**To:** design team
**Subject:** kick-off, sampling rover

Our survey crews fetch samples and clear small debris on quarry floors, spoil heaps and drained basins, where people should not walk first. We will build our own machine for it: a six-wheeled, remotely driven rover with a lattice arm and a gripper. We need two a year.

What it must do:

- Lift and hold 5 kg with the arm stretched out level, ahead and to both sides, on ground that leans up to 10 degrees.
- Pick up objects up to 50 mm across, from the ground 400 mm ahead of the front wheels.
- Drive at 0.6 m/s on the level, and climb and descend 20 degrees on loose ground with the load.
- Cross a 120 mm step with every wheel on the ground. Leave 300 mm free under the frame.
- Turn round in a lane 2.2 m wide.
- Work for half an hour on a charge.
- Stop by one button on the machine. With the power gone, it may not roll, lower its arm or let go of its load, on a slope either.

What it must fit:

- The van bay: 1,550 long, 1,100 wide and 1,250 mm high, with the arm parked.
- Two people lifting: 50 kg at most.
- Our stores: tyres 4.10/3.50-4, 24 V equipment, and the 29 V, 6 A bench supply for charging.

It works in dry weather, in dust and sand. Crews change a wheel or the battery outdoors with hand tools.

Our workshop has lathes, mills, welding, a press brake, wood and composite benches and printers. Regular suppliers do castings, mouldings, cut sheet, gears, springs, heat treatment, coatings and circuit boards.

**Design reasoning**

## What the ground and the load ask

I design for 57 kg plus 5 kg of load, since early weights already pass the 50 kg limit.

- **Slope:** 62 × 9.81 × sin 20° = 208 N. With about 90 N of rolling drag, each wheel needs 298 × 0.1325 / 6 = 6.6 N m.
- **Arm level:** the load takes 5 × 9.81 × 1.30 = 64 N m at the shoulder. The arm itself adds an estimated 48, so 112 N m in all.
- **Arm ahead:** frame, arm and load pitch forward about the suspension's pivots with an estimated 181 N m.
- **Tipping:** on a 10° lean, with the arm out downhill to one side, arm and load tip the rover over its wheels with an estimated 70 N m. The rest of its weight holds back with about 180.

## Keeping six wheels down under a steady arm

| Choice | Taken | Alternative | Why it loses |
|---|---|---|---|
| Suspension | Rockers and bogies, with short shocks | Six long-travel sprung arms | 101 N a wheel over 120 mm of travel means 0.84 N/mm. The arm's 112 N m to one side then tilts the frame 6°, and the gripper drops 140 mm |
| Levelling the frame | Bar and two links | Bevel gears, 60 mm pitch diameter | 91 N m a side puts 3 kN on the teeth, against 1.07 kN in a link |
| Turning | Skidding | Four steered wheels | Four more 1.35 kg motors add 5.4 kg |
| Shoulder drive | Strain wave reducer | Linear actuator on an 80 mm crank | Over 160° the crank keeps 17% of its lever at the ends: 112 / (0.08 × 0.17) = 8.2 kN |

Axles stand 450 and 675 mm apart, on a 900 mm track. When a middle wheel stands on the 120 mm step, the bogie turns 15.5° and the rocker 3.0° the other way. That is 18.5° of the bogie's 25°.

Each wheel also hangs on a swing arm with a shock. The motor sits on that arm, so its rated torque loads the shock with up to 200 N, either way. A main and a rebound spring give 14 N/mm together: 14 mm of the 15 mm available each way.

## The bar that holds the frame level

Each rocker has an 85 mm lever, so a link carries 181 / (2 × 0.085) = 1.07 kN. At 324 mm from the pivot this bends the bar with 347 N m. A 40 × 40 × 4 tube has 5.8 cm³ left at its pivot holes: 60 MPa of plain bending, of 170. With the twist and the holes' edges I estimate 81. The pivot boss is pressed in, because a weld would soften the tube where it bends most.

The post under the bar takes 2.1 kN. Two stays and a beam with 3 mm walls pass it to the deck. Each rocker has its own stops, two dowels in arc slots, so links and bar do not have to end its travel.

## Torque, joint by joint

| Joint | Needs, N m | Rated / peak | Behind it |
|---|---|---|---|
| Wheel | 6.6 on the slope; 11 to 23 turning (estimate) | 15 / 30 | Two 6804 bearings 25 apart; the outboard one lies 1 mm from the wheel's middle |
| Turntable | 112 × sin 10° = 19 | 35 / 70 | 90:36 gears; crossed rollers bear 4 × 112 / 0.085 = 5.3 kN, of 29.5 |
| Shoulder | 112 | 135 / 200 | 1.25 N m × 160 before losses; reducer 140 / 229 |
| Elbow | about 42 | 80 / 120 | 1.25 N m × 100 before losses; reducer 140 / 204 |
| Wrist pitch | 12 for the load + 3 | 16.5 / 49 | 78:18 gears |
| Wrist yaw | about 7 | 8.9 / 26.6 | 42:18 gears |
| Wrist roll | little, with the load centred | 4 / 12 | 6805 bearing |

The upper arm is one 80 × 80 × 3 tube with triangular windows in all four faces. They leave corner strips at least 11 mm wide. The level load puts 112 / 0.077 = 1.5 kN into each pair of strips, 13 MPa over 114 mm². Bending in the struts is still to be tested.

The gripper's rated 95 N a finger holds 5 kg on rubber, which needs 49 / (2 × 0.5) = 49 N.

## Pieces for two machines a year

No piece can carry a mould or die of its own, so the shapes come from stock tube, flat sheet, bar and powder.

| Pieces | Material | Process | What it asks of the shape |
|---|---|---|---|
| Frame tubes, legs, differential bar, arm tubes | 6063-T6 | Sawn; drilled or milled | Straight runs; vents in closed, welded tubes |
| Deck, tray, bogie and swing plates | 6061-T6 | Laser | Flat outlines; threads and countersinks afterwards |
| Rocker hubs, pillar, fingers | 6061-T6 | Milled | Inside corners a cutter can reach |
| Housings, bosses, spacers | 6061-T6 | Turned | Bearing seats bored; bush seats reamed after welding |
| Wheel and rocker axles, bar post | 42CrMo4 | Turned | Circlip grooves |
| Wheel hubs, slew gear, elbow shaft | 7075-T6 | Turned; gear hobbed | Hexagons in place of keys at wheel and elbow |
| Rim halves | 5052-H32 | Spun | Both halves from one mandrel |
| Wrist housings, caps, control box, stop pod, turntable's guard | PA12 | Powder printing | Seats reamed or bored |
| Wrist gears; pinions; racks | 6061 and 7075; C45; brass | Hobbed; racks milled | Clear run for the hob |

Motors, reducers, servos, shocks, bearings, slip rings, tyres, battery and switchgear are bought.

## Power, stopping and cables

A 25.2 V, 10 Ah pack holds 252 Wh. The stop button opens the contactor and a separate brake feed, so a motor driven backward cannot hold its own brake open. A brake chopper keeps the rail at 31 V when the pack cannot take energy back.

Each wheel's driver board sits in its motor's cap, so one cable reaches each wheel. These cables hang in loops at the pivots. A slip ring in the turntable feeds the arm, coils cross wrist pitch and yaw, and a flat slip ring crosses the roll axis.

## Building and mending it

1. Weld frame, legs, bogies, swing arms and forearm; then ream and bore their seats.
2. Fit rockers, bogies, wheel drives and wheels.
3. Fit tray, control box and stop button, then the deck with its turntable.
4. Fit the differential and level the frame.
5. Add upper arm, forearm, wrist and cables.

One M8 screw frees a wheel. The battery lifts over a 9.5 mm lip once its straps are open and its plug is out.

## Against the brief

| Target | Verdict |
|---|---|
| 5 kg, arm level, 10° lean | **Missed** until the wrist's larger drives are chosen. With 185 g servos it is met on rated torque; wrist pitch has only a tenth to spare. Uphill it stays missed: the upper arm stops 5° below the deck's plane, a level arm needs 10°, and the elbow has to bend to bring the load level. The front buffer must sit lower |
| 50 mm objects | Met: 64 mm |
| Ground pick-up at 400 mm | Met: about 490 mm, hand upright |
| 0.6 m/s | Met: 48 rpm × π × 0.265 m = 0.67 m/s |
| 20° slope | Torque met; grip to be tested |
| 120 mm step | Joint travel met; climbing to be tested |
| 300 mm under the frame | Met: 345 mm, under the bolt heads |
| 2.2 m lane | Met in size: 1.9 m swept about the middle axle; turning to be tested. Up to 23 N m a wheel exceeds the rated 15, and the drivers allow that for only 5 s: if a turn takes longer, the wheels need stronger motors |
| Half an hour | To be tested; it allows a mean of 500 W |
| Stop and hold | **Missed** at wrist and gripper, see below; brakes on every other drive, whose holding torque is still to be specified: at least 208 × 0.1325 / 6 = 4.6 N m a wheel on 20°, 112 at the shoulder, 42 at the elbow and 112 × sin 20° = 38 at the turntable |
| Van bay | Met: 1,390 × 994 × 1,129 mm |
| 50 kg | **Missed:** about 57 kg |
| Tyres, 24 V, bench supply | Met: 4.10/3.50-4; 24 V drives; charging at 29.4 V × 5 A = 147 W leaves 27 of the supply's 174 for losses |
| Dust | **Missed** at the wrist: its gears are open, and need covers against sand and trapped fingers, whose shape depends on the larger drives. A printed guard covers the turntable's gears. Straight on its gear, the turret plate would pass 1 mm above the pinion and leave no room for the guard's 3 mm lid, so a 6.35 mm ring lifts it. The rest is to be tested |
| Field changes | Met with hand tools |
| Remote driving | Wi-Fi is aboard; its range has to be tested |

Weak spots I leave open:

- Brakes, reducers and slip rings cause much of the excess mass. Until it comes down, lifting takes a third person. The arm must come off with its turret plate, as a lift of its own of at least 57 − 50 = 7 kg; the plugs that its cables need for this have to be worked out. Seven screws hold the plate, all within a key's reach. An eighth, under the shoulder's reducer, would leave the key 9 mm, and would bear next to nothing: it would lie on the line about which the arm tilts the plate.
- I know of no 185 g servo with a spring-applied brake and 4 N m continuous. Wrist and gripper rest on finding one. They must get larger drives that are sold with such a brake; the wrist's housings and the arm's torques then have to be worked out again.
- Skidding on a floor that grips well can lift the bogies to their stops. Their pivots, now 350 mm up, have to come lower; how far is to be worked out.
- The shocks' lower eyes hang 79 mm above the ground, just inboard of the tyres. I have to ask the crews whether stones there stand higher; if so, the eyes must move up.
- Toward the rear, a level arm would strike the differential's post and leave no room for a hand over the stop button: its underside lies 566 mm up, the post's top 573 and the button's 562. Where the arm points more than 120° away from straight ahead, the controller must hold the upper arm at least 15° above level, and not let the elbow bend below its line; this is still to be programmed. Under the elbow's reducer this leaves 606 + 600 × sin 15° − 54 − 562 = 145 mm over the button.

Not yet in the model that follows:

- Braked wrist and gripper drives, covers for the wrist's gears, a lower front buffer, lower bogie pivots, and the plugs that let the arm come off: no release without them.

design.py (build123d, millimetres) builds the pieces and their assembly, and ends with product, the parts list, where each made piece names the folder of its shop programs. Its other words: bodies: what moves as one, the first standing still; joins: how the copies of a body hold; joints: a tree, each at 0 in the pose drawn; stops: copies that meet at the end of a range; loops: pins that close a linkage; couples: gears, screws, belts and cables; rolls: how it runs on the floor; springs: their two ends; cables: drawn only; order: each copy with the way it comes from, and how far; show: about six seconds of the product at work; along: threaded on before the wire is fixed; yearly: how many are made in a year; spec: the ratings, loads, sizes and flows of such a product; drives: what moves each axis; tools: tool points with their payload. Part 1 of 5:

FILE: design.py
"""Six-wheeled rocker-bogie rover with a lattice arm. The front is +x; pairs (x, z) lie in the side view."""

import math
from collections import namedtuple
from contextlib import contextmanager

from build123d import *


def cos(angle):
    return math.cos(math.radians(angle))


def sin(angle):
    return math.sin(math.radians(angle))


def polar(length, angle, start=(0, 0)):
    return (start[0] + length * cos(angle), start[1] + length * sin(angle))


def offset(point, origin, angle=0):
    """A point as seen from origin, in axes that are turned by angle."""
    x, y = point[0] - origin[0], point[1] - origin[1]
    return (x * cos(angle) + y * sin(angle), y * cos(angle) - x * sin(angle))


def heading(start, end):
    return math.degrees(math.atan2(end[1] - start[1], end[0] - start[0]))


def ring_of(diameter, count, first=0):
    return [polar(diameter / 2, first + 360 * k / count) for k in range(count)]


# A turned piece: it begins at z = start; outside and inside are steps (diameter, up to z); edge is its chamfer.
Turned = namedtuple("Turned", "start outside inside edge", defaults=((), 0.5))
# A gear: its teeth run from z0 to z1, and one of them points along +x.
Gear = namedtuple("Gear", "module teeth z0 z1")
# A coil spring: its rate is in N/mm, and it lies between two seats.
Spring = namedtuple("Spring", "outside wire rate free seats")


def pitch_radius(gear):
    return gear.module * gear.teeth / 2


def tip_diameter(gear):
    return 2 * (pitch_radius(gear) + gear.module)


# ---------------------------------------------------------------- stock and standards
THIN, PLATE, THICK, HEAVY = 3.04, 4.76, 6.35, 9.53  # aluminium sheet
PITCH = {3: 0.5, 4: 0.7, 5: 0.8, 6: 1, 8: 1.25}  # ISO metric coarse
CLEAR = {3: 3.4, 4: 4.5, 5: 5.5, 6: 6.4, 8: 8.4}
CAP_HEAD = {3: (5.5, 2.5), 4: (7, 3), 5: (8.5, 4), 6: (10, 5), 8: (13, 6)}  # ISO 4762: diameter, key
BUTTON_HEAD = {3: (5.7, 2), 4: (7.6, 2.5), 5: (9.5, 3), 6: (10.5, 4), 8: (14, 5)}  # ISO 7380: diameter, key
SUNK_HEAD = 2.24  # ISO 10642, times the thread
LOCK_NUT = {4: (7, 3.2, 5), 5: (8, 4.7, 6.2), 6: (10, 5.2, 7), 8: (13, 6.8, 9.2)}  # ISO 10511: flats, hexagon, height
CIRCLIP = {12: (11.5, 1, 1.8, 3.3), 16: (15.2, 1, 2.2, 3.7), 20: (19, 1.2, 2.6, 4), 24: (22.9, 1.2, 3, 4.4)}  # DIN 471: groove, thickness, width, lug
WASHERS = {"3x12": (3.2, 12, 1), "6x18": (6.4, 18, 1.6), "8x16": (8.4, 16, 1.6), "8x24": (8.4, 24, 2), "8x30": (8.4, 30, 1.5)}  # bore, outside, thickness
BEARING = {6004: (20, 42, 12), 6804: (20, 32, 7), 6805: (25, 37, 7)}
BUSH = {8: (10, 10, 15), 12: (14, 12, 20), 16: (18, 17, 24)}  # flanged plain bush: seat, length, flange
BUSH_FLANGE = 1
SEAT = 0.01  # a shaft is this much over its bearing's bore, or under it where it slides
TIGHT = 0.02  # a seat that alone keeps a bearing is this much under it
RUN = 0.04  # a pin is this much under its bush's bore
END_PLAY, LEAD_IN = 0.2, 0.5
FORK_PLAY = 0.6  # between welded or printed cheeks
BACKLASH = 0.1
PILOT = 2.2  # hole in plastic for a 2.9 tapping screw
BOARD_T = 1.6

# ---------------------------------------------------------------- frame
FRAME_L, FRAME_W, FRAME_H, FRAME_Z = 760, 550, 150, 350
TUBE, TUBE_WALL, STOUT_WALL = 20, 1.5, 3  # posts, stays and the deck's bearer are stout: under 40 MPa at their welds at full reach
FRAME_TOP = FRAME_Z + FRAME_H
RAIL_Y, END_X = (FRAME_W - TUBE) / 2, (FRAME_L - TUBE) / 2
BAR_BEAM_X, MID_BEAM_X, DECK_BEAM_X = -85, 10, 180
FRONT_POST_Y = 140
BEAM_HOLES = (-240, -115, 115, 240)
DECK_BEAM_HOLES = (*BEAM_HOLES, -22, 22)  # two more bolts pass the middle stay's pull straight into the deck
SLEEVE_D, SLEEVE_HOLE = 10, 10.1  # welded sleeves, dressed flush, keep bolts from crushing the tubes
VENT = 3  # for welding
DECK_BOLTS_X = (205, 270, 345)
DECK_TOP = FRAME_TOP + PLATE
DECK_SLOT, DECK_SLOT_AT = (42, 12), (275, -215)
SADDLE_X, SADDLE_W = (-145, 14), 70
STAYS_Y, STAY_L = (-65, 0), DECK_BEAM_X - MID_BEAM_X - TUBE  # they take the differential's pull, 2.1 kN at full reach, to the deck
PANEL_X, PANEL_H, PANEL_CROWN = (-145, -30), 75, 18
SWITCHES = [(-118, 42), (-76, 56)]  # x, and height over the frame's underside
POD_AT, POD_D, POD_H, POD_WALL, POD_FOOT = (-335, 230), 50, 23, 2.5, 3
POD_BOLTS = [(-345, RAIL_Y), (-290, RAIL_Y)]
STOP_HOLE = 22.3  # 22 mm control-station cut-out

# ---------------------------------------------------------------- wheels
TYRE_D, TYRE_W, LUG_H, LUGS, LUG_W, LUG_SLANT, LUG_ROOT = 265, 94, 9, 13, 16, 38, 94
RIM_SEAT, RIM_W, RIM_D, RIM_T, RIM_HOLE = 100, 55, 128, 1.9, 62  # rim for a 4.10/3.50-4 tyre
VALVE_D, VALVE_Z, VALVE_R, VALVE_BEND, VALVE_TIP = 8, 13, 39, 6, 36  # bent valve TR87, which opens outward
TRACK, AXLE_Z = 900, TYRE_D / 2
AXLES = [(-550, AXLE_Z), (-100, AXLE_Z), (575, AXLE_Z)]  # rear, middle, front
WHEEL_BOLTS = ring_of(76, 4, 45)
# Gear motor, 52 mm: wheels and turntable. Its tail holds the brake and the encoder
MOTOR_D, MOTOR_GEAR_L, MOTOR_CAN_L, MOTOR_L, MOTOR_TAIL = 52, 52, 58, 132, 32
MOTOR_PILOT, MOTOR_COLLAR, MOTOR_SHAFT, MOTOR_SHAFT_L, MOTOR_KEY = 32, (16, 4), 12, 29, 4
MOTOR_KEYWAY = MOTOR_SHAFT / 2 + 1.8  # DIN 6885
MOTOR_SCREWS = ring_of(44, 4, 45)
# A wheel drive along its axle, from the wheel's middle outward
MOTOR_FACE, NOSE, HOUSING_D, HOUSING_COLLAR, HOUSING_END = -37, 7.5, 58, 62, -152
WHEEL_BEARINGS, WHEEL_RIB = (-29.5, -4.5), 28  # a rib between the outer rings takes the side force both ways
WHEEL_SEAT, WHEEL_BEARING_W = BEARING[6804][1] - TIGHT / 2, BEARING[6804][2]
SEAL, SEAL_Z = (25, 32, 4), 3.5
MOTOR_SCREW_SINK = (9.2, 7.5)
HUB_SEAT, HUB_FACE, HUB_FLANGE, HUB_HEX, VALVE_NOTCH = NOSE + 1, 15.5, RIM_T + 6, 17, 11
WHEEL_AXLE = Turned(MOTOR_FACE + MOTOR_COLLAR[1] + 0.5, [(20 + SEAT, WHEEL_BEARINGS[1] + WHEEL_BEARING_W), (22.5, SEAL_Z - 0.4), (SEAL[0], HUB_SEAT), (19.5, HUB_FACE - 0.5)], edge=0.3)
AXLE_BORE, AXLE_KEY_END, CHIP_HOLE = (MOTOR_SHAFT + 0.02, 26), -9.5, 5  # the keyway runs out into a cross hole
WHEEL_HUB = Turned(RIM_T, [(86, HUB_FLANGE), (66, HUB_FACE - 1), (36, HUB_FACE)], [(HOUSING_D + 2, HUB_SEAT), (HUB_HEX, HUB_FACE)], 0.3)
CAP_D, CAP_WALL, CAP_MOUTH, CAP_END, CAP_EAR, CAP_SOCKET_Z = 64, 2.5, -146, -188, 39, -165
CAP_RING, CAP_GROOVE = (55, 2), (55.2, -150.4, -147.7)  # O-ring, squeezed by a fifth, and its groove: diameter, from, to
SOCKET_D, SOCKET_PITCH, SOCKET_SEAT, SOCKET_IN, SOCKET_OUT = 12, 1, CAP_D / 2 + 1, 5, 12  # hybrid connector M12 x 1, Y-coded, IEC 61076-2-113
PLUG_KNEE = (23, 30)  # the angled plug's height and reach
BOARD_POST = 8
CAP_BOARD = CAP_END + CAP_WALL + BOARD_POST
DRIVER_D, DRIVER_HOLES = 52, [(0, -21), (0, 21)]
DRIVER_RING = 20.5  # the driver's tall parts stand on this radius, round the motor's tail
DRIVER_PLUGS, XT30_H, JST_H = {"motor": 0, "supply": 180, "bus": 232, "encoder": 312}, 20, 8  # their angles; the heights of the mated plugs

# ---------------------------------------------------------------- rockers, bogies and swing arms
LEG_Y, LEG_H, LEG_W, LEG_WALL, LEG_START, LEG_BOSS_D = 340, 50, 25, 2, 36, 20
ROCKER = (0, 420)
FRONT_LEG, FRONT_SLOPE, FRONT_TAIL = 670, -15.5, 18
REAR_LEG, REAR_SLOPE, REAR_TAIL = 350, 191.5, 40
FRONT_LEG_BOLTS, REAR_LEG_BOLTS = (62, 88), (48, 68, 88)
TONGUE_PLAY = 0.4  # in the raw tube
HUB_T, TONGUE_L = LEG_W - 2 * LEG_WALL - TONGUE_PLAY, 98
LEVER, LEVER_W = 85, 36
LEVER_FLUTE, LEVER_FLUTE_AT, LEVER_FLUTE_DEPTH = (44, 12), 48, 4  # in both faces
ROCKER_SWING, BOGIE_SWING = 20, 25  # each way
BOGIE = polar(REAR_LEG, REAR_SLOPE, ROCKER)
BOGIE_GAP = 35
BOGIE_W = BOGIE_GAP + 2 * THIN
SWING_GAP = BOGIE_W + 2 * BUSH_FLANGE + FORK_PLAY
SWING_W = SWING_GAP + 2 * PLATE
FRONT_LIMB_SLOPE = -28.5
SWING_PIVOTS = [polar(66, 199.5, BOGIE), polar(325, FRONT_LIMB_SLOPE, BOGIE), polar(FRONT_LEG, FRONT_SLOPE, ROCKER)]
SWING_ENDS, SWING_HUB_R = (28, 22, 22), 37
SHOCK_L, SHOCK_EYE_W, SHOCK_LEANS = 150, 12, (96, 115, 108)  # as it stands under the rover's weight
# The motors sit on the swing arms, so their rated torque pushes or pulls a shock with up to 200 N, where the rover's weight gives 14 to 34.
# A rebound spring inside works against the main one: the shock stands in the middle of its stroke, and springs both ways with 14 N/mm
SHOCK_TRAVEL = 15  # each way, to its buffers
SHOCK_RANGE = (-SHOCK_TRAVEL, SHOCK_TRAVEL)
SHOCK_SPRING = Spring(30, 3.2, 8, 110, (28, 122))  # its seats count from the upper eye
REBOUND_SPRING = Spring(17.5, 2.25, 6, 70, (42, 94))  # between piston and gland
SHOCK_D, SHOCK_BORE, SHOCK_ROD, SHOCK_PISTON, SHOCK_BUFFER = 22, 18.5, 6, 6, (12, 6)
EYE_R, EYE_ANGLE = 62, 223  # the shock's lower eye, from the axle
LOWER_EYES = [polar(EYE_R, EYE_ANGLE, axle) for axle in AXLES]
UPPER_EYES = [polar(SHOCK_L, lean, eye) for eye, lean in zip(LOWER_EYES, SHOCK_LEANS)]
CAP_SCREWS, SOCKET_ANGLE = ring_of(2 * CAP_EAR, 2, EYE_ANGLE), EYE_ANGLE - 90
STOP_D, TAIL_STOP_R = 12, 46  # the bogie's two stops
STOP_REACH = (LEG_H + STOP_D) / 2
BOGIE_STOPS = [
    polar(STOP_REACH / sin(REAR_SLOPE - 180 - FRONT_LIMB_SLOPE - BOGIE_SWING), FRONT_LIMB_SLOPE, BOGIE),
    polar(TAIL_STOP_R, REAR_SLOPE + math.degrees(math.asin(STOP_REACH / TAIL_STOP_R)) + BOGIE_SWING, BOGIE),
]
PIN_D, BOGIE_BOSS_SPIGOT = 12, 19  # the wheels twist the bogie, and its plates pass that on through the bosses: these are welded all round, between the plates


def sleeve(outside, bore, length, edge=0.5):
    return Turned(0, [(outside, length)], [(bore, length)], edge)


def pin(diameter, grip, plate):
    """A headed pin that points to -z, with room for a circlip behind its grip. Its neck is tight in the first plate, so that it turns only in the bushes."""
    return Turned(-grip - 3.5, [(diameter - RUN, -plate), (diameter + 2 * TIGHT, 0), (20, 2.5)])


def groove(diameter, top):
    """A circlip's groove that ends at z = top: diameter, from, to."""
    return (CIRCLIP[diameter][0], top - CIRCLIP[diameter][1] - 0.1, top)


FRAME_SLEEVE = sleeve(SLEEVE_D, CLEAR[5], TUBE, 0.3)
SWING_SEATS = [LEG_Y - TRACK / 2 + way * SWING_GAP / 2 for way in (-1, 1)]  # the swing plates bear on a collar of the drive housing
DRIVE_HOUSING = Turned(HOUSING_END, [(HOUSING_D, SWING_SEATS[0]), (HOUSING_COLLAR, SWING_SEATS[1]), (HOUSING_D, NOSE)],
                       [(MOTOR_D + 0.6, MOTOR_FACE), (WHEEL_SEAT, WHEEL_BEARINGS[0] + WHEEL_BEARING_W), (WHEEL_RIB, WHEEL_BEARINGS[1]), (WHEEL_SEAT, NOSE)])
FRONT_BOSS = sleeve(LEG_BOSS_D - 0.1, BUSH[12][0], BOGIE_W)
REAR_BOSS = sleeve(LEG_BOSS_D - 0.1, BUSH[12][0], BOGIE_GAP - 2 * BUSH_FLANGE - END_PLAY)
BOGIE_BOSS = Turned(-BOGIE_W / 2, [(BOGIE_BOSS_SPIGOT, -BOGIE_GAP / 2), (24, BOGIE_GAP / 2), (BOGIE_BOSS_SPIGOT, BOGIE_W / 2)], [(BUSH[12][0], BOGIE_W / 2)])
BOGIE_STOP = sleeve(STOP_D, CLEAR[6], BOGIE_GAP)
LOWER_SPACER, BOGIE_SPACER, LUG_SPACER = (sleeve(10, 6.2, (gap - SHOCK_EYE_W) / 2, 0.3) for gap in (SWING_GAP, BOGIE_GAP, LEG_W))
SWING_GRIP, BOGIE_GRIP = SWING_W + 0.5, BOGIE_W + 0.4
SWING_PIN, BOGIE_PIN = pin(PIN_D, SWING_GRIP, PLATE), pin(PIN_D, BOGIE_GRIP, THIN)
# The rocker's pivot, from the pivot plate's outer face outward
PIVOT_PLATE_W, PIVOT_Y, PIVOT_BODY = 100, FRAME_W / 2 + THICK, 50
PIVOT_SCREWS = ring_of(68, 4, 45)
PIVOT_IN, PIVOT_OUT, PIVOT_FLANGE, PIVOT_COLLAR = -24, 45, 10, 10
PIVOT_HUB = LEG_Y - HUB_T / 2 - PIVOT_Y
PIVOT_HOUSING = Turned(PIVOT_IN, [(PIVOT_BODY, 0), (82, PIVOT_FLANGE), (80, PIVOT_OUT)], [(42 - TIGHT, PIVOT_IN + 12), (37, PIVOT_OUT - 12), (42 - TIGHT, PIVOT_OUT)])
PIVOT_WAIST = (PIVOT_BODY, PIVOT_FLANGE, PIVOT_OUT - PIVOT_COLLAR)  # diameter, from, to
# Each rocker has its own stop, both ways: two dowels in its hub run in slots of the housing's collar. A hanging front wheel puts 100 N m on them, 1.6 kN each
STOP_PIN, STOP_PIN_R, STOP_PIN_PLAY = (10, 40), 31, 0.4  # ISO 8734
STOP_PINS = ring_of(2 * STOP_PIN_R, 2)
STOP_SLOT_SWING = ROCKER_SWING - math.degrees(STOP_PIN_PLAY / 4 / STOP_PIN_R)
ROCKER_AXLE = Turned(PIVOT_IN - 3.5, [(20 + SEAT, PIVOT_OUT), (26, PIVOT_HUB), (19.98, PIVOT_HUB + HUB_T - 0.5)])
END_TAP, POST_TAP = (8, 18), (8, 16)  # thread and depth in the end of an axle

# ---------------------------------------------------------------- differential
BAR_X, BAR_Z, BAR, BAR_WALL, BAR_HALF, BAR_MITRE = -115, 545, 40, 4, 335, 56  # the bar holds the whole pitching moment of frame and arm
BAR_PIN_BACK = 9
ROD_END_BALL, ROD_END_W, ROD_END_L, JAM_NUT_H = 15.88, 12, 42, 4  # M8 rod end, ISO 12240-4
LINK_Y, LINK_Z = LEG_Y - (HUB_T + ROD_END_W) / 2, ROCKER[1] + LEVER
LINK_SPAN = ROCKER[0] - BAR_X + BAR_PIN_BACK
LINK_BAR, LINK_NECK, LINK_TAP = 16, 24, (8, 22)
BAR_SWING = math.degrees(math.asin(LEVER * sin(ROCKER_SWING) / LINK_Y))
BAR_SEATS, BAR_BOSS_L, POST_D, POST_SPIGOT = (25, 24), 48, 16, 20  # the boss is pressed into the lower and the upper wall at once
BAR_BOSS = Turned(-BAR_BOSS_L / 2, [(30, -BAR / 2), (BAR_SEATS[0] + 2 * TIGHT, BAR_WALL + 1 - BAR / 2), (BAR_SEATS[1] + 2 * TIGHT, BAR / 2), (BAR_SEATS[1] - 0.1, BAR_BOSS_L / 2)],
                  [(BUSH[16][0], BAR_BOSS_L / 2)])
BAR_CLIP = BAR / 2 + CIRCLIP[BAR_SEATS[1]][1] + 0.1
POST_COLLAR = BAR_Z - BAR_BOSS_L / 2 - BUSH_FLANGE - DECK_TOP
POST_CLIP = POST_COLLAR + BAR_BOSS_L + 2 * BUSH_FLANGE + END_PLAY
BAR_POST = Turned(0.5 - PLATE, [(POST_SPIGOT - 0.04, 0), (38, POST_COLLAR), (POST_D - RUN, POST_CLIP + 3)])
LINK_SLEEVE_D, LINK_SLEEVE_HOLE = 12, 12.2
LINK_SLEEVE = sleeve(LINK_SLEEVE_D, 8.1, BAR_Z + BAR / 2 - BAR_WALL - LINK_Z - ROD_END_W / 2, 0.3)
RAIL_HOLES = (*(x for x, _ in POD_BOLTS), *DECK_BOLTS_X)
DECK_BOLTS = [*((DECK_BEAM_X, y) for y in DECK_BEAM_HOLES), *((END_X, y) for y in BEAM_HOLES), *((x, y) for y in (-RAIL_Y, RAIL_Y) for x in DECK_BOLTS_X)]

# ---------------------------------------------------------------- turntable
TURRET_X = 275
SLEW_BORE, SLEW_D, SLEW_H, SLEW_TRACK = 55, 120, 15, 85  # bolted crossed roller bearing
SLEW_INNER_SCREWS, SLEW_OUTER_SCREWS = ring_of(65, 8), ring_of(105, 8, 22.5)
SLEW_SINK = (9.5, 5.4)
SLEW_GEAR, SLEW_PINION = Gear(2, 90, 1, 11), Gear(2, 36, 8, 22)
SLEW_GEAR_BLANK = Turned(-4, [(SLEW_BORE - 0.04, 0), (76, SLEW_GEAR.z0), (tip_diameter(SLEW_GEAR), SLEW_GEAR.z1)], [(40, SLEW_GEAR.z1)])
SLEW_PINION_BLANK = Turned(0, [(30, SLEW_PINION.z0), (tip_diameter(SLEW_PINION), SLEW_PINION.z1)], [(MOTOR_SHAFT + 0.02, SLEW_PINION.z1)])
SLEW_PINION_Z, PINION_SET_Z = DECK_TOP + 3, 4
SLEW_MOTOR_AT = (TURRET_X, -pitch_radius(SLEW_GEAR) - pitch_radius(SLEW_PINION))
SLEW_WINDOWS, SLEW_WINDOW_D = ring_of(112, 8, 22.5), 25
TURRET_RING = (139, 165)  # bore and outside; it lifts the turret plate over the gears' guard
TURRET_Z, TURRET_R = DECK_TOP + SLEW_H + SLEW_GEAR.z1 + THICK, 88
TURRET_SCREWS = ring_of(152, 8, 135)[:7]  # none under the shoulder's reducer, where no key reaches
GUARD_H, GUARD_LID, GUARD_WALL, GUARD_PLAY = SLEW_H + SLEW_GEAR.z1 + 4.5, 3, 2.5, 2
GUARD_SCREWS = [(-73, 73), (73, 73), (-72, -90), (72, -90)]  # from the turntable's axis
GUARD_BOLTS = [(DECK_BEAM_X - TURRET_X, y) for y in DECK_BEAM_HOLES[-2:]]  # its wall stands over these heads
SLIP_D, SLIP_L, SLIP_FLANGE, SLIP_SCREWS = 45, 90, (66, 3), ring_of(56, 4, 45)  # capsule slip ring under the deck
SLIP_ROTOR, SLIP_FLATS, SLIP_PLAY, SLIP_PLATE_D = 26, 20, 0.2, 118  # the turret plate centres it, and turns its rotor by two flats
SLIP_Z, SLIP_TOP = FRAME_TOP - PLATE, TURRET_Z + THICK - 1  # the flats fill the plate's hole to just under the pillar
HOME_AT = polar(72, 157.5)  # Hall sensor and its magnet, from the turntable's axis
MAGNET, MAGNET_SEAT = (6, 3), 6.1

# ---------------------------------------------------------------- drive of shoulder and elbow; z from the reducer's output face toward the motor
# Sealed strain wave reducer, size 25, with its own crossed roller bearing
REDUCER_OUT, REDUCER_BODY, REDUCER_D, REDUCER_FLANGE, REDUCER_L = 63, 86, 107, 10, 43
REDUCER_PILOT, REDUCER_RECESS, REDUCER_INPUT = (67, 2), (20, 4), (26, 24, 45)  # diameter and height, diameter and depth, diameter and ends
OUTPUT_SCREWS, OUTPUT_TAP, CASE_SCREWS = ring_of(42, 8, 22.5), 12, ring_of(96, 8, 22.5)
OUTPUT_FLANGE, OUTPUT_SPIGOT = 58, (REDUCER_RECESS[0] - 0.02, 3.5)  # of the pieces that are screwed to the output
PILOT_SEAT = (REDUCER_PILOT[0] + 0.03, REDUCER_PILOT[1] + 0.3)
SHOULDER_RATIO, ELBOW_RATIO = 160, 100
# Right-angle gear motor, 42 mm; its barrel lies along x
ARM_MOTOR_HEAD, ARM_MOTOR_FLANGE, ARM_MOTOR_SCREWS = 46, (66, 5), [(x, y) for x in (-12, 12) for y in (-28, 28)]
ARM_MOTOR_BARREL = [(42, 50), (40, 120), (MOTOR_TAIL, 144)]  # gear, motor, brake with encoder: diameter, up to x
ARM_MOTOR_PILOT, ARM_MOTOR_SHAFT, ARM_MOTOR_KEY = 28, (10, 25), (3, 14)  # DIN 6885 A 3 x 3 x 14
ARM_MOTOR_L, ARM_MOTOR_AXIS, MOTOR_SEAT = ARM_MOTOR_BARREL[-1][1], REDUCER_L + HEAVY + ARM_MOTOR_HEAD / 2, ARM_MOTOR_PILOT + 0.03

# ---------------------------------------------------------------- shoulder; x to the rear or along the upper arm, y up, z to the far side
SHOULDER, ARM_RISE = (TURRET_X, 606.35), 35
SHOULDER_H = SHOULDER[1] - TURRET_Z - THICK
PILLAR_W, PILLAR_R, PILLAR_FOOT, PILLAR_TUNNEL = 40, 28, 38, (21, 32)
PILLAR_SCREWS, FOOT_TAP = [(a, b) for a in (-26, 26) for b in (-15, 15)], (5, 12)
ARM, ARM_WALL, ARM_L = 80, 3, 700
SHOULDER_RANGE = (-10, 150)
CLAMP_T = 6
SHOULDER_CLAMP = Turned(ARM / 2 - ARM_WALL - CLAMP_T, [(OUTPUT_FLANGE, ARM / 2 - ARM_WALL), (OUTPUT_SPIGOT[0], ARM / 2 + OUTPUT_SPIGOT[1])])
CHEEK_Z = ARM / 2 + REDUCER_L
CHEEK_FOOT, CHEEK_SCREWS = (-20, 92), (-8, 40, 82)
# The reducer alone sets the shoulder's axis. The near hub floats on its screws, which are tightened when the axle is in
HUB_HOLE, HUB_FLOAT, HUB_OUT, HUB_END = 52, 0.6, 56, 62
HUB_SCREWS, HUB_SCREW_HOLE = ring_of(62, 6), 5 + 2 * HUB_FLOAT
COVER_SCREWS, COVER_TAP = ring_of(62, 2, 30), (3, 8)
SHOULDER_HUB = Turned(ARM / 2 - 7, [(HUB_HOLE - 2 * HUB_FLOAT, ARM / 2), (76, HUB_OUT), (48, HUB_END)], [(37, HUB_END - 12), (42 - TIGHT, HUB_END)])
SHOULDER_AXLE = Turned(-HUB_END - 4, [(26, -HUB_END - 0.5), (19.98, PILLAR_W / 2 - 2)])
AXLE_FLAT, AXLE_SET = (9, 12), (6, 16)  # the flat's height over the axis and its length, and its set screw
# Buffers meet the arm within a degree past each end of its range
BUFFER, BUFFER_STUD, BUFFER_TAP = (20, 15), (6, 6), 8
FRONT_BUFFER, REAR_BUFFER, REAR_STOP = (-72, 29), (71, -30), ARM_RISE + SHOULDER_RANGE[0] - 1  # x and z on the turret plate, and along the arm as it lies at that angle
STOP_POST, STOP_POST_X = (30, 20), 92
STOP_POST_SCREWS = [(STOP_POST_X + x, REAR_BUFFER[1]) for x in (-8, 8)]
COVER_D, COVER_H, COVER_WALL = 100, 15, 2.5
ENCODER_D, ENCODER_IN = 29, 3.5

# ---------------------------------------------------------------- upper arm, elbow and forearm
WINDOW_PITCH, WINDOW_R = 65, 4
ARM_WINDOW, SIDE_WINDOWS, FACE_WINDOWS = (70, 58), (75, 7), (140, 6)  # base and height; first place and count
SHOULDER_NOTCH, SHOULDER_NOTCH_W = (55, 72), 45  # depth in the top and in the bottom face
ELBOW_NOTCH, ELBOW_NOTCH_W, ELBOW_NOTCH_R = 103, 56, 10
FOREARM_L, FOREARM_RISE, FOREARM_H, FOREARM_W, FOREARM_WALL, FOREARM_TAIL = 355, 10, 60, 40, 2, 45
FOREARM_ANGLE = 180 - ARM_RISE - FOREARM_RISE
FOREARM_WINDOW, FOREARM_WINDOWS, FOREARM_PITCH = (48, 42), (62, 4), 44
HOLDER_PILOT, HOLDER_SCREWS, ELBOW_BEARING_Z = 34, ring_of(56, 4, 45), 23
BEARING_HOLDER = Turned(ELBOW_BEARING_Z, [(70, ARM / 2 - ARM_WALL), (HOLDER_PILOT - 0.04, ARM / 2)], [(42 - TIGHT, ELBOW_BEARING_Z + 12), (ENCODER_D, ARM / 2)])
# The elbow's torque passes through a hexagon. Two screws draw one corner of it into the hub's, so that it has no play: 28 MPa on the flanks at 120 N m
FOREARM_HUB_D, FOREARM_HUB_END, ELBOW_HEX, ELBOW_CORNERS, ELBOW_HEX_PLAY = 40, ELBOW_BEARING_Z - 1, 24, 27, 0.2
HUB_HEX_AT = (ELBOW_HEX_PLAY / 2 / cos(30), 0)  # all its play lies on the side away from the screws
DRAW_SCREWS, DRAW_FLAT, DRAW_TAP = (-9, 9), (18, 35), (8, 16)  # their places along the axis; their flat's height over it and its length
FOREARM_HUB = Turned(-FOREARM_HUB_END, [(FOREARM_HUB_D - 0.1, FOREARM_HUB_END)], [(ELBOW_HEX, FOREARM_HUB_END)])
ELBOW_DRIVE_Z, ELBOW_FLANGE_T = ARM / 2 + 1, 9  # the reducer's output face
ELBOW_SHAFT = Turned(-ELBOW_BEARING_Z - 12, [(20 - SEAT, 0.5 - ELBOW_BEARING_Z), (ELBOW_CORNERS, ELBOW_DRIVE_Z - ELBOW_FLANGE_T), (OUTPUT_FLANGE, ELBOW_DRIVE_Z),
                                             (OUTPUT_SPIGOT[0], ELBOW_DRIVE_Z + OUTPUT_SPIGOT[1])])
# The near bearing centres the elbow's drive, whose plate floats on its four screws until they are tightened
ELBOW_PLATE_Z, ELBOW_PLATE_HOLE = ELBOW_DRIVE_Z + REDUCER_L, 6 + 2 * HUB_FLOAT
STANDOFFS, STANDOFF_SEAT = [(-64, -26), (-64, 26), (-134, 26), (-134, -26)], 10
STANDOFF = Turned(0.5 - ARM_WALL, [(STANDOFF_SEAT - 0.1, 0), (20, ELBOW_PLATE_Z - ARM / 2)], [(CLEAR[6], ELBOW_PLATE_Z - ARM / 2)], 0.3)
ELBOW_LEAD, ELBOW_LEAD_HOLE = (-60, 0), 13  # for the encoder's lead
EDGE_BUFFER = (3, 7, 2.5, 34)  # nose, legs, their thickness, length; the folded forearm meets it a degree past its range
STEADY_X, STEADY_Z, STEADY_T, STEADY_RING = (525, 588), (-28, 92), 5, (558, 568)
STEADY_SCREWS = [(x, z) for x in (537, 576) for z in (-16, 20)]

# ---------------------------------------------------------------- wrist; x forward, y to the far side, z up from the pitch axis
WRIST_LEAN = 8
SERVO_X, SERVO_W, SERVO_H, SERVO_BOSS, SERVO_HEX = (-45, 14), 34, 44, (10, 5), 8
HEX_SEAT = SERVO_HEX + 0.05
SERVO_SCREWS = [(x, y) for x in (-39, 9) for y in (-12, 12)]
SERVO_SOCKET, LEAD_NOTCH = (-41, -27), 16  # the bus sockets' ends along the shaft; the gripper's wall is open this far from the servo's tail
PINION = Gear(1.5, 18, 0, 12)
PITCH_GEAR, YAW_GEAR = Gear(PINION.module, 78, 0, 12), Gear(PINION.module, 42, 0, 10)
PINION_BLANK = Turned(0, [(tip_diameter(PINION), PINION.z1)], [(SERVO_HEX, PINION.z1)], 0.3)
PITCH_GEAR_BLANK = Turned(0, [(tip_diameter(PITCH_GEAR), PITCH_GEAR.z1)], [(8.1, PITCH_GEAR.z1)], 0.3)
YAW_GEAR_BLANK = Turned(0, [(tip_diameter(YAW_GEAR), YAW_GEAR.z1)])
PITCH_GEAR_SCREWS, YAW_GEAR_SCREWS = [(22, -12), (22, 12), (46, -24), (46, 24)], ring_of(29, 3, 90)
PITCH_POCKETS, PITCH_POCKET = [polar(32, angle) for angle in (100, 180, 260)], (38, 9)  # in its far face
PITCH_SERVO_X = FOREARM_L - pitch_radius(PITCH_GEAR) - pitch_radius(PINION)
WRIST_BOSS_D, CHEEK_IN, CHEEK_OUT = 16, 36, 45
WRIST_BOSS_L = 2 * (CHEEK_IN - PITCH_GEAR.z1 - BUSH_FLANGE) - FORK_PLAY
WRIST_BOSS = sleeve(WRIST_BOSS_D - 0.1, BUSH[8][0], WRIST_BOSS_L)
YOKE_W, YOKE_IN, YOKE_OUT, ROOF, YOKE_END = 100, 60, 69, (-72, -64), -188
YAW_Z, YAW_MESH = -120, 37
YAW_SERVO = polar(pitch_radius(YAW_GEAR) + pitch_radius(PINION), YAW_MESH, (0, YAW_Z))  # y, z
SERVO_SEAT = 4  # the wall that a servo is screwed to
SERVO_LUG = (34, 38, 38)  # beside the yaw servo: width, height over its seat, and how far the lower one reaches from its middle
ROLL_FACE, CARRIER_W = -124, 42
CARRIER_X = (BUSH_FLANGE - YOKE_IN + FORK_PLAY / 2, YOKE_IN - BUSH_FLANGE - FORK_PLAY / 2 - YAW_GEAR.z1)
TRUNNION_D, TRUNNION_X = 20, -48.5  # the lead for the hand is coiled round it
ROLL_SEAT = BEARING[6805][1] - 2 * TIGHT  # in plastic
ROLL_HUB_D, ROLL_HUB_L = 40, 15
ROLL_HUB = Turned(0, [(25 + SEAT, 7), (28, 10), (ROLL_HUB_D, ROLL_HUB_L)], [(SERVO_HEX, PINION.z1), (13, ROLL_HUB_L)], 0.3)  # its washer sits in the counterbore
ROLL_HUB_SCREWS, ROLL_HUB_TAP = [(x, y) for x in (-11, 11) for y in (-12, 12)], 6
GRIP_TOP = ROLL_FACE - SERVO_BOSS[1] - ROLL_HUB_L
# A flat slip ring round the roll hub feeds the gripper; its case also keeps the bearing in its seat
PANCAKE_TOP, PANCAKE_D, PANCAKE_ROTOR = ROLL_FACE - SERVO_BOSS[1] - BEARING[6805][2], 72, 57
PANCAKE_SCREWS, PANCAKE_EAR, PANCAKE_PIN = [(0, -33), (0, 33)], 5, (0, -24)
GRIP_FACE = GRIP_TOP - 4 - SERVO_H
RACK_PLAY, PINION_ROOM = 0.2, 1  # the pinion turns in a pocket of the racks' channel, with that room to the print above it and to the palm plate below
CHANNEL_TOP = GRIP_FACE - SERVO_SEAT - PINION_ROOM
RACK_TOP, RACK_H, RACK_Y, RACK_NECK = CHANNEL_TOP - RACK_PLAY, 12.7, (-46, 14), (16, 23)
RACK_LINE = pitch_radius(PINION)
RACK_BACK, RACK_PITCH = RACK_LINE - PINION.module + RACK_H, math.pi * PINION.module
RACK_SCREWS = [(sum(RACK_NECK) / 2, y) for y in (-5, 9)]
PALM_Z, PALM, PALM_R = RACK_TOP - RACK_H - RACK_PLAY, (68, 102), 58
PALM_SCREWS = [(x, y) for x in (-30, 30) for y in (-30, 30)]
# A finger bears the servo's peak, 285 N, at its tip: a gusset joins the jaw to the neck beside it
FINGER_W, FINGER_TIP, FINGER_STROKE, FINGER_OPEN = 30, -268, 32, 16
FINGER_TOP, FINGER_BACK, FINGER_TAP = RACK_TOP - RACK_H, (8, RACK_Y[1]), (3, 9)  # its back at the tip and at the top
NECK_Y, NECK_H, JAW_TOP, KNUCKLE_R, GUSSET = -10, 14, PALM_Z - THIN - 6, 6, (-228, -250)
PAD, PAD_X, JAW_VEE = (9, 42, 2), 10.5, (11, 120)  # two strips far apart hold a load against twisting, and a vee between them centres a rod
VEE_DEPTH = JAW_VEE[0] / 2 / math.tan(math.radians(JAW_VEE[1] / 2))

# ---------------------------------------------------------------- electrics
TRAY_Z, TRAY_Y = FRAME_Z + TUBE, (-125, 250)
TRAY_TOP = TRAY_Z + THIN
TRAY_BOLTS = [(x, y) for x in (MID_BEAM_X, DECK_BEAM_X) for y in (BEAM_HOLES[1], BEAM_HOLES[3])]
BAY_X = (MID_BEAM_X + DECK_BEAM_X) / 2
BATTERY, BATTERY_Y, STRAP, STRAPS_X = (140, 90, 70), -15, (20, 1.5), (BAY_X - 38, BAY_X + 38)
LIP, LIP_SCREWS = (12, 70), [(0, -25), (0, 25)]  # lips keep the pack fore and aft
LIPS = [(BAY_X + way * (BATTERY[0] + LIP[0] + 1) / 2, BATTERY_Y) for way in (-1, 1)]
BATTERY_PLUG, BATTERY_PLUG_AT, PLUG_DEPTH = (30, 11, 21), (-57, 34), 10  # in the pack's far face
FUSE_BLOCK, FUSE_BLOCK_AT = (130, 76, 34), (BAY_X, 95)
FUSE_HOLDER, FUSE_HOLDER_AT = (30, 20, 24), (88, 146)
CONTACTOR_AT, CHARGER_AT, CHARGER = (52, 192), (125, 192), (64, 58, 24)
CHOPPER, CHOPPER_AT, CHOPPER_BASE = (100, 60, 26), (TURRET_X, 150), 124  # under the deck, which takes its heat
CHOPPER_SCREWS = [(x, y) for x in (-56, 56) for y in (-22, 22)]
FOOT_T, FOOT_SPAN, FUSE_SPAN, HOLDER_SPAN = 3, 72, 142, 42
TRAY_SCREWS = [*((x + d * span / 2, y) for (x, y), span in ((FUSE_BLOCK_AT, FUSE_SPAN), (FUSE_HOLDER_AT, HOLDER_SPAN)) for d in (-1, 1)),
               *((x, y + d * FOOT_SPAN / 2) for x, y in (CONTACTOR_AT, CHARGER_AT) for d in (-1, 1))]
BOX, BOX_Y, BOX_WALL, BOX_EAR, LID_T = (146, 170, 54), -165, 2, 3, 3
BOX_TOP = FRAME_TOP - TUBE
BOX_BOLTS = [(x, y) for x in (MID_BEAM_X, DECK_BEAM_X) for y in BEAM_HOLES[:2]]
LID_HOLE = (26, -42)
LID_SCREWS = [(x, y) for x in (-68, 68) for y in (-80, 80)]
BOX_DRIVERS = [(37, y) for y in (-54, 0, 54)]
CONTROLLER, CONTROLLER_AT, CONTROLLER_HOLES = (70, 84), (-28, -32), [(x, y) for x in (-31, 31) for y in (-38, 38)]
COMPUTER, COMPUTER_AT, COMPUTER_HOLES = (65, 56), (-28, 45), [(x, y) for x in (-29, 29) for y in (-24.5, 24.5)]  # Raspberry Pi A+ outline
CONTROLLER_PLUGS = {"switches": (-20, 36), "coil": (-6, 36), "supply": (6, 36), "bus": (19, 36), "encoders": (29, 20), "home": (29, 5), "drivers": (29, -22), "computer": (-29, 20)}
BOX_CABLE_Z, BOX_SIDE_HOLES, BOX_END_HOLES = 40, (-52, -35, -18, -1, 16, 33), (-54, -27, 0, 27, 54)
GROMMET_HOLE, GROMMET_LIP = 12, (2, 2)  # the outer lip's width and thickness
LEG_CABLE_HOLES = [(150, -1), (470, 1)]  # along the front leg, and in its underside or top
CLIP, CLIP_WALL, LEG_CLIPS, BOGIE_CLIP = (12, 20.4, 6.4), 1.2, (185, 220), 215  # room for three cables
LEG_CLIP_RISE = 12  # over the rear leg's middle line: clips and cables stay above the bogie's plate when it rises to its stop
CLIP_LINE = polar(LEG_CLIP_RISE, REAR_SLOPE - 90, ROCKER)
ARM_CLIP, FOREARM_CLIP, TRAY_CLIP = (545, -14), (130, -6), (180, 143)
TIES, INLINE_AT, INLINE = (550, 600, 632), 618, (64, 20, 13)  # along the front leg
TIE, TIE_HEAD, TIE_OVER = (4.8, 1.3), (8, 7, 5.5), 6
TETHER_AT, TETHER_ANGLE, TETHER_PLUG = (170, -35), 50, (90, 26, 18)


# ================================================================ sketches and features that pieces share
UP, DOWN = (Align.CENTER, Align.CENTER, Align.MIN), (Align.CENTER, Align.CENTER, Align.MAX)


def wrap(*circles):
    """The outline drawn tight round circles (centre, radius), anticlockwise. A negative radius is a hollow corner, 0 a sharp one."""
    pairs = list(zip(circles, circles[1:] + circles[:1]))
    normals = [heading(a, b) - math.degrees(math.acos((r - s) / math.dist(a, b))) for (a, r), (b, s) in pairs]
    with BuildSketch() as sketch:
        with BuildLine():
            for ((a, r), (b, s)), before, after in zip(pairs, normals[-1:] + normals[:-1], normals):
                if r:
                    sweep = (after - before) % 360 if r > 0 else -((before - after) % 360)
                    ThreePointArc(polar(r, before, a), polar(r, before + sweep / 2, a), polar(r, after, a))
                Line(polar(r, after, a), polar(s, after, b))
        make_face()
    return sketch.sketch


def contour(piece, inside=False):
    """The points (radius, z) along the outside or the bore of a turned piece, with a lead-in on every open edge."""
    steps, other, out = (piece.inside, piece.outside, -1) if inside else (piece.outside, piece.inside or [(0, 0)], 1)
    ends = [(steps[k][0] + other[k][0]) / 2 for k in (0, -1)]
    diameters, points, z = [ends[0], *(d for d, _ in steps), ends[1]], [], piece.start
    for k, (d, to) in enumerate(steps):
        first, last = (min(piece.edge, 0.4 * (to - z), 0.3 * out * (d - diameters[k + n])) for n in (0, 2))
        if 0 < first < 0.1 and k:  # a slight step is a ramp
            points += [(d / 2, z + piece.edge)]
        else:
            points += [(d / 2 - out * first, z), (d / 2, z + first)] if first > 0 else [(d / 2, z)]
        if 0 < last < 0.1 and k < len(steps) - 1:
            points += [(d / 2, to - piece.edge)]
        else:
            points += [(d / 2, to - last), (d / 2 - out * last, to)] if last > 0 else [(d / 2, to)]
        z = to
    return points


def half_section(piece):
    bore = contour(piece, inside=True) if piece.inside else [(0, piece.start), (0, piece.outside[-1][1])]
    with BuildSketch(Plane.XZ) as sketch:
        with BuildLine():
            Polyline(*contour(piece), *reversed(bore), close=True)
        make_face()
    return sketch.sketch


def root_diameter(gear):
    return 2 * (pitch_radius(gear) - 1.25 * gear.module)


def gear_core(blank, gear):
    """The half section of a gear's blank, up to just under the teeth."""
    return half_section(blank._replace(outside=[(min(d, root_diameter(gear) - 0.5), z) for d, z in blank.outside]))


def teeth(gear):
    """A gear's involute teeth on a thin rim."""
    pitch = pitch_radius(gear)
    pressure = math.radians(20)
    base, root, tip = pitch * math.cos(pressure), root_diameter(gear) / 2, tip_diameter(gear) / 2

    def half_tooth(r):
        roll = math.acos(min(base / r, 1))
        return math.degrees(math.pi / (2 * gear.teeth) - BACKLASH / (2 * pitch) + math.tan(pressure) - pressure - math.tan(roll) + roll)

    start, blend = max(base, root + 0.3 * gear.module), math.degrees(0.2 * gear.module / root)
    flank = [(r, half_tooth(r)) for r in (start, (start + tip) / 2, tip)]
    edges, step, foot = [], 360 / gear.teeth, flank[0][1] + blend
    for k in range(gear.teeth):
        at = k * step
        rising, falling = ([(*polar(r, at + way * a), gear.z0) for r, a in flank] for way in (-1, 1))
        floor = [falling[0], *((*polar(r, at + a), gear.z0) for r, a in ((root, foot), (root, step - foot), (start, step - flank[0][1])))]
        edges += [Edge.make_three_point_arc(*rising), Edge.make_line(rising[-1], falling[-1]), Edge.make_three_point_arc(*reversed(falling))]
        edges += [Edge.make_line(a, b) for a, b in zip(floor, floor[1:])]
    return Solid.extrude(Face(Wire(edges), [Wire.make_circle(root - 1, Plane.XY.offset(gear.z0))]), (0, 0, gear.z1 - gear.z0))


def tube_section(width, height, wall, at=0):
    """A rectangular tube's section across x."""
    with BuildSketch(Plane.YZ.offset(at)) as sketch:
        Rectangle(width, height)
        Rectangle(width - 2 * wall, height - 2 * wall, mode=Mode.SUBTRACT)
    return sketch.sketch


def window(size, way=1):
    """A lattice window: a triangle (base, height) with round corners that points to way * y."""
    base, height = size
    with BuildSketch() as sketch:
        Polygon((-way * base / 2, -way * height / 2), (way * base / 2, -way * height / 2), (0, way * height / 2), align=None)
        fillet(sketch.vertices(), WINDOW_R)
    return sketch.sketch


def holes(points, diameter):
    with Locations(*points):
        Hole(diameter / 2)


def blind(diameter, depth):
    Cylinder(diameter / 2, depth, align=DOWN, mode=Mode.SUBTRACT)


def tapped(thread, depth):
    """A blind tapped hole, drilled 2.5 pitches deeper."""
    blind(thread, depth)
    blind(thread - PITCH[thread], depth + 2.5 * PITCH[thread])


def countersunk(thread, depth):
    blind(CLEAR[thread], depth)
    head = SUNK_HEAD * thread / 2
    Cone(CLEAR[thread] / 2, head, head - CLEAR[thread] / 2, align=DOWN, mode=Mode.SUBTRACT)


def lead_in(diameter, *mouths):
    """Chamfers a bore at each of its mouths."""
    with Locations(*mouths):
        Cone(diameter / 2, diameter / 2 + LEAD_IN, LEAD_IN, align=DOWN, mode=Mode.SUBTRACT)


def both_faces(half):
    return Pos(0, 0, half), Pos(0, 0, -half) * FLIP


def ring_groove(root, z0, z1, depth=3):
    with BuildSketch(Plane.XZ) as sketch:
        with Locations((root / 2, z0)):
            Rectangle(depth, z1 - z0, align=Align.MIN)
    revolve(sketch.sketch, Axis.Z, mode=Mode.SUBTRACT)


def circlip_groove(diameter, top):
    ring_groove(*groove(diameter, top))


def keyway(width, reach):
    Box(reach, width, 200, align=(Align.MIN, Align.CENTER, Align.CENTER), mode=Mode.SUBTRACT)


def hexagon(flats, z0, z1):
    with BuildSketch(Plane.XY.offset(z0)) as sketch:
        RegularPolygon(flats / 2, 6, major_radius=False)
    return Solid.extrude(sketch.sketch.face(), (0, 0, z1 - z0))


def block(x, y, z, mode=Mode.ADD):
    """A box between the given limits."""
    with Locations((sum(x) / 2, sum(y) / 2, sum(z) / 2)):
        Box(abs(x[1] - x[0]), abs(y[1] - y[0]), abs(z[1] - z[0]), mode=mode)


def rod(diameter, z0, z1, mode=Mode.ADD):
    with Locations((0, 0, (z0 + z1) / 2)):
        Cylinder(diameter / 2, abs(z1 - z0), mode=mode)


def place(origin, z=(0, 0, 1), x=None):
    """A place whose z axis points along z."""
    return Location(Plane(origin, x_dir=x or ((0, 0, 1) if abs(z[0]) > 0.9 else (1, 0, 0)), z_dir=z))


def turned(piece):
    with BuildPart() as part:
        revolve(half_section(piece), Axis.Z)
    return part.part


def grooved_pin(piece, diameter, grip):
    with BuildPart() as part:
        revolve(half_section(piece), Axis.Z)
        circlip_groove(diameter, -grip)
    return part.part


FLIP = Rot(180, 0, 0)


# ================================================================ frame
def make_top_rail():
    with BuildPart() as rail:
        extrude(tube_section(TUBE, TUBE, TUBE_WALL), FRAME_L / 2, both=True)
        holes([(x, 0) for x in RAIL_HOLES], SLEEVE_HOLE)
    return rail.part


def make_bottom_rail():
    with BuildPart() as rail:
        extrude(tube_section(TUBE, TUBE, TUBE_WALL), FRAME_L / 2, both=True)
    return rail.part


def cross_member(sleeves, wall=TUBE_WALL):
    with BuildPart() as member:
        extrude(tube_section(TUBE, TUBE, wall), FRAME_W / 2 - TUBE, both=True)
        if sleeves:
            holes([(y, 0) for y in sleeves], SLEEVE_HOLE)
        with Locations(Pos(0, 0, -TUBE / 2) * FLIP):
            blind(VENT, wall)
    return member.part


def make_cross_member():
    return cross_member(())


def make_bearer():
    return cross_member(BEAM_HOLES)


def make_deck_bearer():
    return cross_member(DECK_BEAM_HOLES, STOUT_WALL)

def make_frame_sleeve():
    return turned(FRAME_SLEEVE)


def make_post():
    with BuildPart() as post:
        extrude(tube_section(TUBE, TUBE, STOUT_WALL), FRAME_H / 2 - TUBE, both=True)
        with Locations((0, 0, TUBE / 2)):
            blind(VENT, STOUT_WALL)
    return post.part


def make_stay():
    with BuildPart() as stay:
        extrude(tube_section(TUBE, TUBE, STOUT_WALL), STAY_L / 2, both=True)
        with Locations(Pos(0, 0, -TUBE / 2) * FLIP):
            blind(VENT, STOUT_WALL)
    return stay.part


def make_pivot_plate():
    with BuildPart() as plate:
        with BuildSketch():
            with Locations((0, FRAME_Z + FRAME_H / 2 - ROCKER[1])):
                RectangleRounded(PIVOT_PLATE_W, FRAME_H - 12, 6)
        extrude(amount=THICK)
        holes([(0, 0)], PIVOT_BODY + 0.3)
        holes(PIVOT_SCREWS, 6.6)
    return plate.part


def make_saddle():
    with BuildPart() as saddle:
        with BuildSketch():
            with Locations((sum(SADDLE_X) / 2 - BAR_X, 0)):
                RectangleRounded(SADDLE_X[1] - SADDLE_X[0], SADDLE_W, 8)
        extrude(amount=PLATE)
        holes([(0, 0)], POST_SPIGOT)
        lead_in(POST_SPIGOT, (0, 0, PLATE))
    return saddle.part


def make_switch_panel():
    rear, front = PANEL_X
    with BuildPart() as panel:
        extrude(wrap(((rear + 3, 9), 3), ((front - 3, 9), 3), ((front - 12, PANEL_H - 12), 12), ((front - 42, PANEL_H + PANEL_CROWN - 20), 20),
                     ((rear + 38, PANEL_H + 9), -12), ((rear + 6, PANEL_H - 9), 6)), THIN)
        holes(SWITCHES, 6.2)
    return panel.part


DECK_CHOPPER_SCREWS = [(CHOPPER_AT[0] + x, CHOPPER_AT[1] + y) for x, y in CHOPPER_SCREWS]


def make_deck():
    rear = DECK_BEAM_X - TUBE / 2
    with BuildPart() as deck:
        with BuildSketch():
            with Locations(((rear + FRAME_L / 2) / 2, 0)):
                RectangleRounded(FRAME_L / 2 - rear, FRAME_W, 4)
            with Locations(DECK_SLOT_AT):
                SlotOverall(*DECK_SLOT, mode=Mode.SUBTRACT)
        extrude(amount=PLATE)
        holes(DECK_BOLTS, CLEAR[5])
        with Locations(*((x, y, PLATE) for x, y in DECK_CHOPPER_SCREWS)):
            countersunk(4, PLATE)
        with Locations((TURRET_X, 0)):
            Hole(SLEW_TRACK / 2 + 3.5)
            holes(SLEW_OUTER_SCREWS, CLEAR[5])
            holes([HOME_AT], 8)  # tapped
            holes(GUARD_SCREWS, 4)  # tapped
        with Locations(SLEW_MOTOR_AT):
            Hole(MOTOR_PILOT / 2 + 0.15)
            holes(MOTOR_SCREWS, CLEAR[5])
    return deck.part


def make_stop_pod():
    corner = offset((-END_X, RAIL_Y), POD_AT)
    bolts = [offset(bolt, POD_AT) for bolt in POD_BOLTS]
    with BuildPart() as pod:
        extrude(wrap((corner, 10), ((corner[0], -25), 10), ((0, 0), POD_D / 2 + 1), (bolts[1], 10)), POD_FOOT)
        rod(POD_D, 0, POD_H)
        fillet(pod.edges().group_by(Axis.Z)[-1], 2)
        rod(POD_D - 2 * POD_WALL, 0, POD_H - POD_FOOT, Mode.SUBTRACT)
        holes([(0, 0)], STOP_HOLE)
        holes(bolts, CLEAR[5])
    return pod.part


# ================================================================ rockers, bogies and differential
def stop_slot(middle):
    with BuildSketch() as sketch:
        with BuildLine(mode=Mode.PRIVATE) as track:
            CenterArc((0, 0), STOP_PIN_R, heading((0, 0), middle) - STOP_SLOT_SWING, 2 * STOP_SLOT_SWING)
        SlotArc(track.edge(), STOP_PIN[0] + STOP_PIN_PLAY)
    return sketch.sketch


def make_pivot_housing():
    with BuildPart() as housing:
        revolve(half_section(PIVOT_HOUSING), Axis.Z)
        ring_groove(*PIVOT_WAIST, depth=PIVOT_BODY)
        with Locations(*((x, y, PIVOT_FLANGE) for x, y in PIVOT_SCREWS)):
            blind(6, PIVOT_FLANGE)  # tapped
        for middle in STOP_PINS:
            extrude(Plane.XY.offset(PIVOT_OUT) * stop_slot(middle), PIVOT_COLLAR, dir=(0, 0, -1), mode=Mode.SUBTRACT)
    return housing.part


def make_rocker_axle():
    with BuildPart() as axle:
        revolve(half_section(ROCKER_AXLE), Axis.Z)
        circlip_groove(20, PIVOT_IN)
        with Locations((0, 0, ROCKER_AXLE.outside[-1][1])):
            tapped(*END_TAP)
    return axle.part


HUB_BOLTS = [*(polar(r, FRONT_SLOPE) for r in FRONT_LEG_BOLTS), *(polar(r, REAR_SLOPE) for r in REAR_LEG_BOLTS)]


def rocker_hub_outline():
    half, nose, root = (LEG_H - TONGUE_PLAY) / 2 - LEG_WALL, 8, 7
    tongue = lambda slope, side: (polar(half - nose, slope + 90 * side, polar(TONGUE_L - nose, slope)), nose)
    beside_lever = lambda slope, side: ((side * (LEVER_W / 2 + root), (half + root) / abs(cos(slope)) - (LEVER_W / 2 + root) * abs(math.tan(math.radians(slope)))), -root)
    lever_top = lambda side: ((side * (LEVER_W / 2 - nose), LEVER + 5), nose)
    crotch = polar((half + 30) / sin((FRONT_SLOPE + 360 - REAR_SLOPE) / 2), (FRONT_SLOPE + REAR_SLOPE) / 2 + 180)
    return wrap(tongue(FRONT_SLOPE, -1), tongue(FRONT_SLOPE, 1), beside_lever(FRONT_SLOPE, 1), lever_top(1), lever_top(-1),
                beside_lever(REAR_SLOPE, -1), tongue(REAR_SLOPE, -1), tongue(REAR_SLOPE, 1), (crotch, -30))


def lever_flute(way=1):
    with BuildSketch() as sketch:
        with Locations((0, way * LEVER_FLUTE_AT)):
            SlotOverall(*LEVER_FLUTE, rotation=90)
    return sketch.sketch


def make_rocker_hub():
    with BuildPart() as hub:
        extrude(rocker_hub_outline(), HUB_T / 2, both=True)
        for way in (1, -1):
            extrude(Plane.XY.offset(way * HUB_T / 2) * lever_flute(), LEVER_FLUTE_DEPTH, dir=(0, 0, -way), mode=Mode.SUBTRACT)
        holes([(0, 0)], 20)
        lead_in(20, *both_faces(HUB_T / 2))
        holes([(0, LEVER)], 8)
        holes(STOP_PINS, STOP_PIN[0] - TIGHT)
        holes(HUB_BOLTS, CLEAR[6])
    return hub.part


def leg(length, tail, bolts, cable_holes=()):
    with BuildPart() as tube:
        extrude(tube_section(LEG_H, LEG_W, LEG_WALL, LEG_START), length + tail - LEG_START)
        holes([(length, 0)], LEG_BOSS_D)
        holes([(x, 0) for x in bolts], CLEAR[6])
        for at in cable_holes:
            with Locations(at):
                blind(GROMMET_HOLE, LEG_WALL)
    return tube.part


LEG_GROMMETS = [place((x, way * LEG_H / 2, 0), (0, way, 0)) for x, way in LEG_CABLE_HOLES]


def make_front_leg():
    return leg(FRONT_LEG, FRONT_TAIL, FRONT_LEG_BOLTS, LEG_GROMMETS)


def make_rear_leg():
    return leg(REAR_LEG, REAR_TAIL, REAR_LEG_BOLTS)


def make_front_boss():
    return turned(FRONT_BOSS)


def make_rear_boss():
    return turned(REAR_BOSS)


def make_shock_lug():
    top = -offset(UPPER_EYES[2], ROCKER, FRONT_SLOPE)[1] - 8
    with BuildPart() as lug:
        extrude(wrap(((0, 0), 11), ((26, top - 12), 5), ((26, top - 3), 3), ((-26, top - 3), 3), ((-26, top - 12), 5)), THIN)
        holes([(0, 0)], CLEAR[6])
    return lug.part


BOGIE_BOSSES = [offset(p, BOGIE) for p in SWING_PIVOTS[:2]]
BOGIE_BOLTS = [offset(p, BOGIE) for p in (*UPPER_EYES[:2], *BOGIE_STOPS)]


def make_bogie_plate():
    rear_eye, middle_eye, _, tail_stop = BOGIE_BOLTS
    x, y = BOGIE_BOSSES[1]
    with BuildPart() as plate:
        extrude(wrap(((x + 14, y - 31), 8), ((x + 16, y + 13), 6), ((0, 0), 30), ((-236, -77), 22), (rear_eye, 16), ((-232, -132), -18), ((-40, -56), -10),
                     (tail_stop, 12), ((22, -58), -12), ((102, -104), -14), (middle_eye, 12), ((170, -141), -14)), THIN)
        holes([(0, 0)], PIN_D)
        holes(BOGIE_BOSSES, BOGIE_BOSS_SPIGOT + 0.3)
        holes(BOGIE_BOLTS, CLEAR[6])
    return plate.part


def make_bogie_boss():
    return turned(BOGIE_BOSS)


def make_bogie_stop():
    return turned(BOGIE_STOP)


def make_bogie_pin():
    return grooved_pin(BOGIE_PIN, PIN_D, BOGIE_GRIP)


def make_swing_pin():
    return grooved_pin(SWING_PIN, PIN_D, SWING_GRIP)


def make_lower_spacer():
    return turned(LOWER_SPACER)


def make_bogie_spacer():
    return turned(BOGIE_SPACER)


def make_lug_spacer():
    return turned(LUG_SPACER)


def swing_plate(station):
    pivot, eye = offset(SWING_PIVOTS[station], AXLES[station]), polar(EYE_R, EYE_ANGLE)
    with BuildPart() as plate:
        extrude(wrap((pivot, SWING_ENDS[station]), ((0, 0), SWING_HUB_R), (eye, 11), ((0, 0), SWING_HUB_R)), PLATE)
        holes([(0, 0)], HOUSING_D + 0.3)
        holes([pivot], PIN_D)
        holes([eye], CLEAR[6])
        holes(CAP_SCREWS, 4)  # tapped
    return plate.part


def make_rear_swing_plate():
    return swing_plate(0)


def make_middle_swing_plate():
    return swing_plate(1)


def make_front_swing_plate():
    return swing_plate(2)


def make_differential_bar():
    slant = BAR / 2 * math.tan(math.radians(BAR_MITRE))
    with BuildPart() as bar:  # x across the rover, y to its rear
        extrude(tube_section(BAR, BAR, BAR_WALL), BAR_HALF + slant, both=True)
        with BuildSketch():
            Polygon((slant - BAR_HALF, -BAR / 2), (BAR_HALF - slant, -BAR / 2), (BAR_HALF + slant, BAR / 2), (-BAR_HALF - slant, BAR / 2), align=None)
        extrude(amount=BAR, both=True, mode=Mode.INTERSECT)
        Hole(BAR_SEATS[1] / 2)
        blind(BAR_SEATS[0], BAR)
        with Locations((-LINK_Y, BAR_PIN_BACK), (LINK_Y, BAR_PIN_BACK)):
            Hole(CLEAR[8] / 2)
            blind(LINK_SLEEVE_HOLE, BAR)
    return bar.part
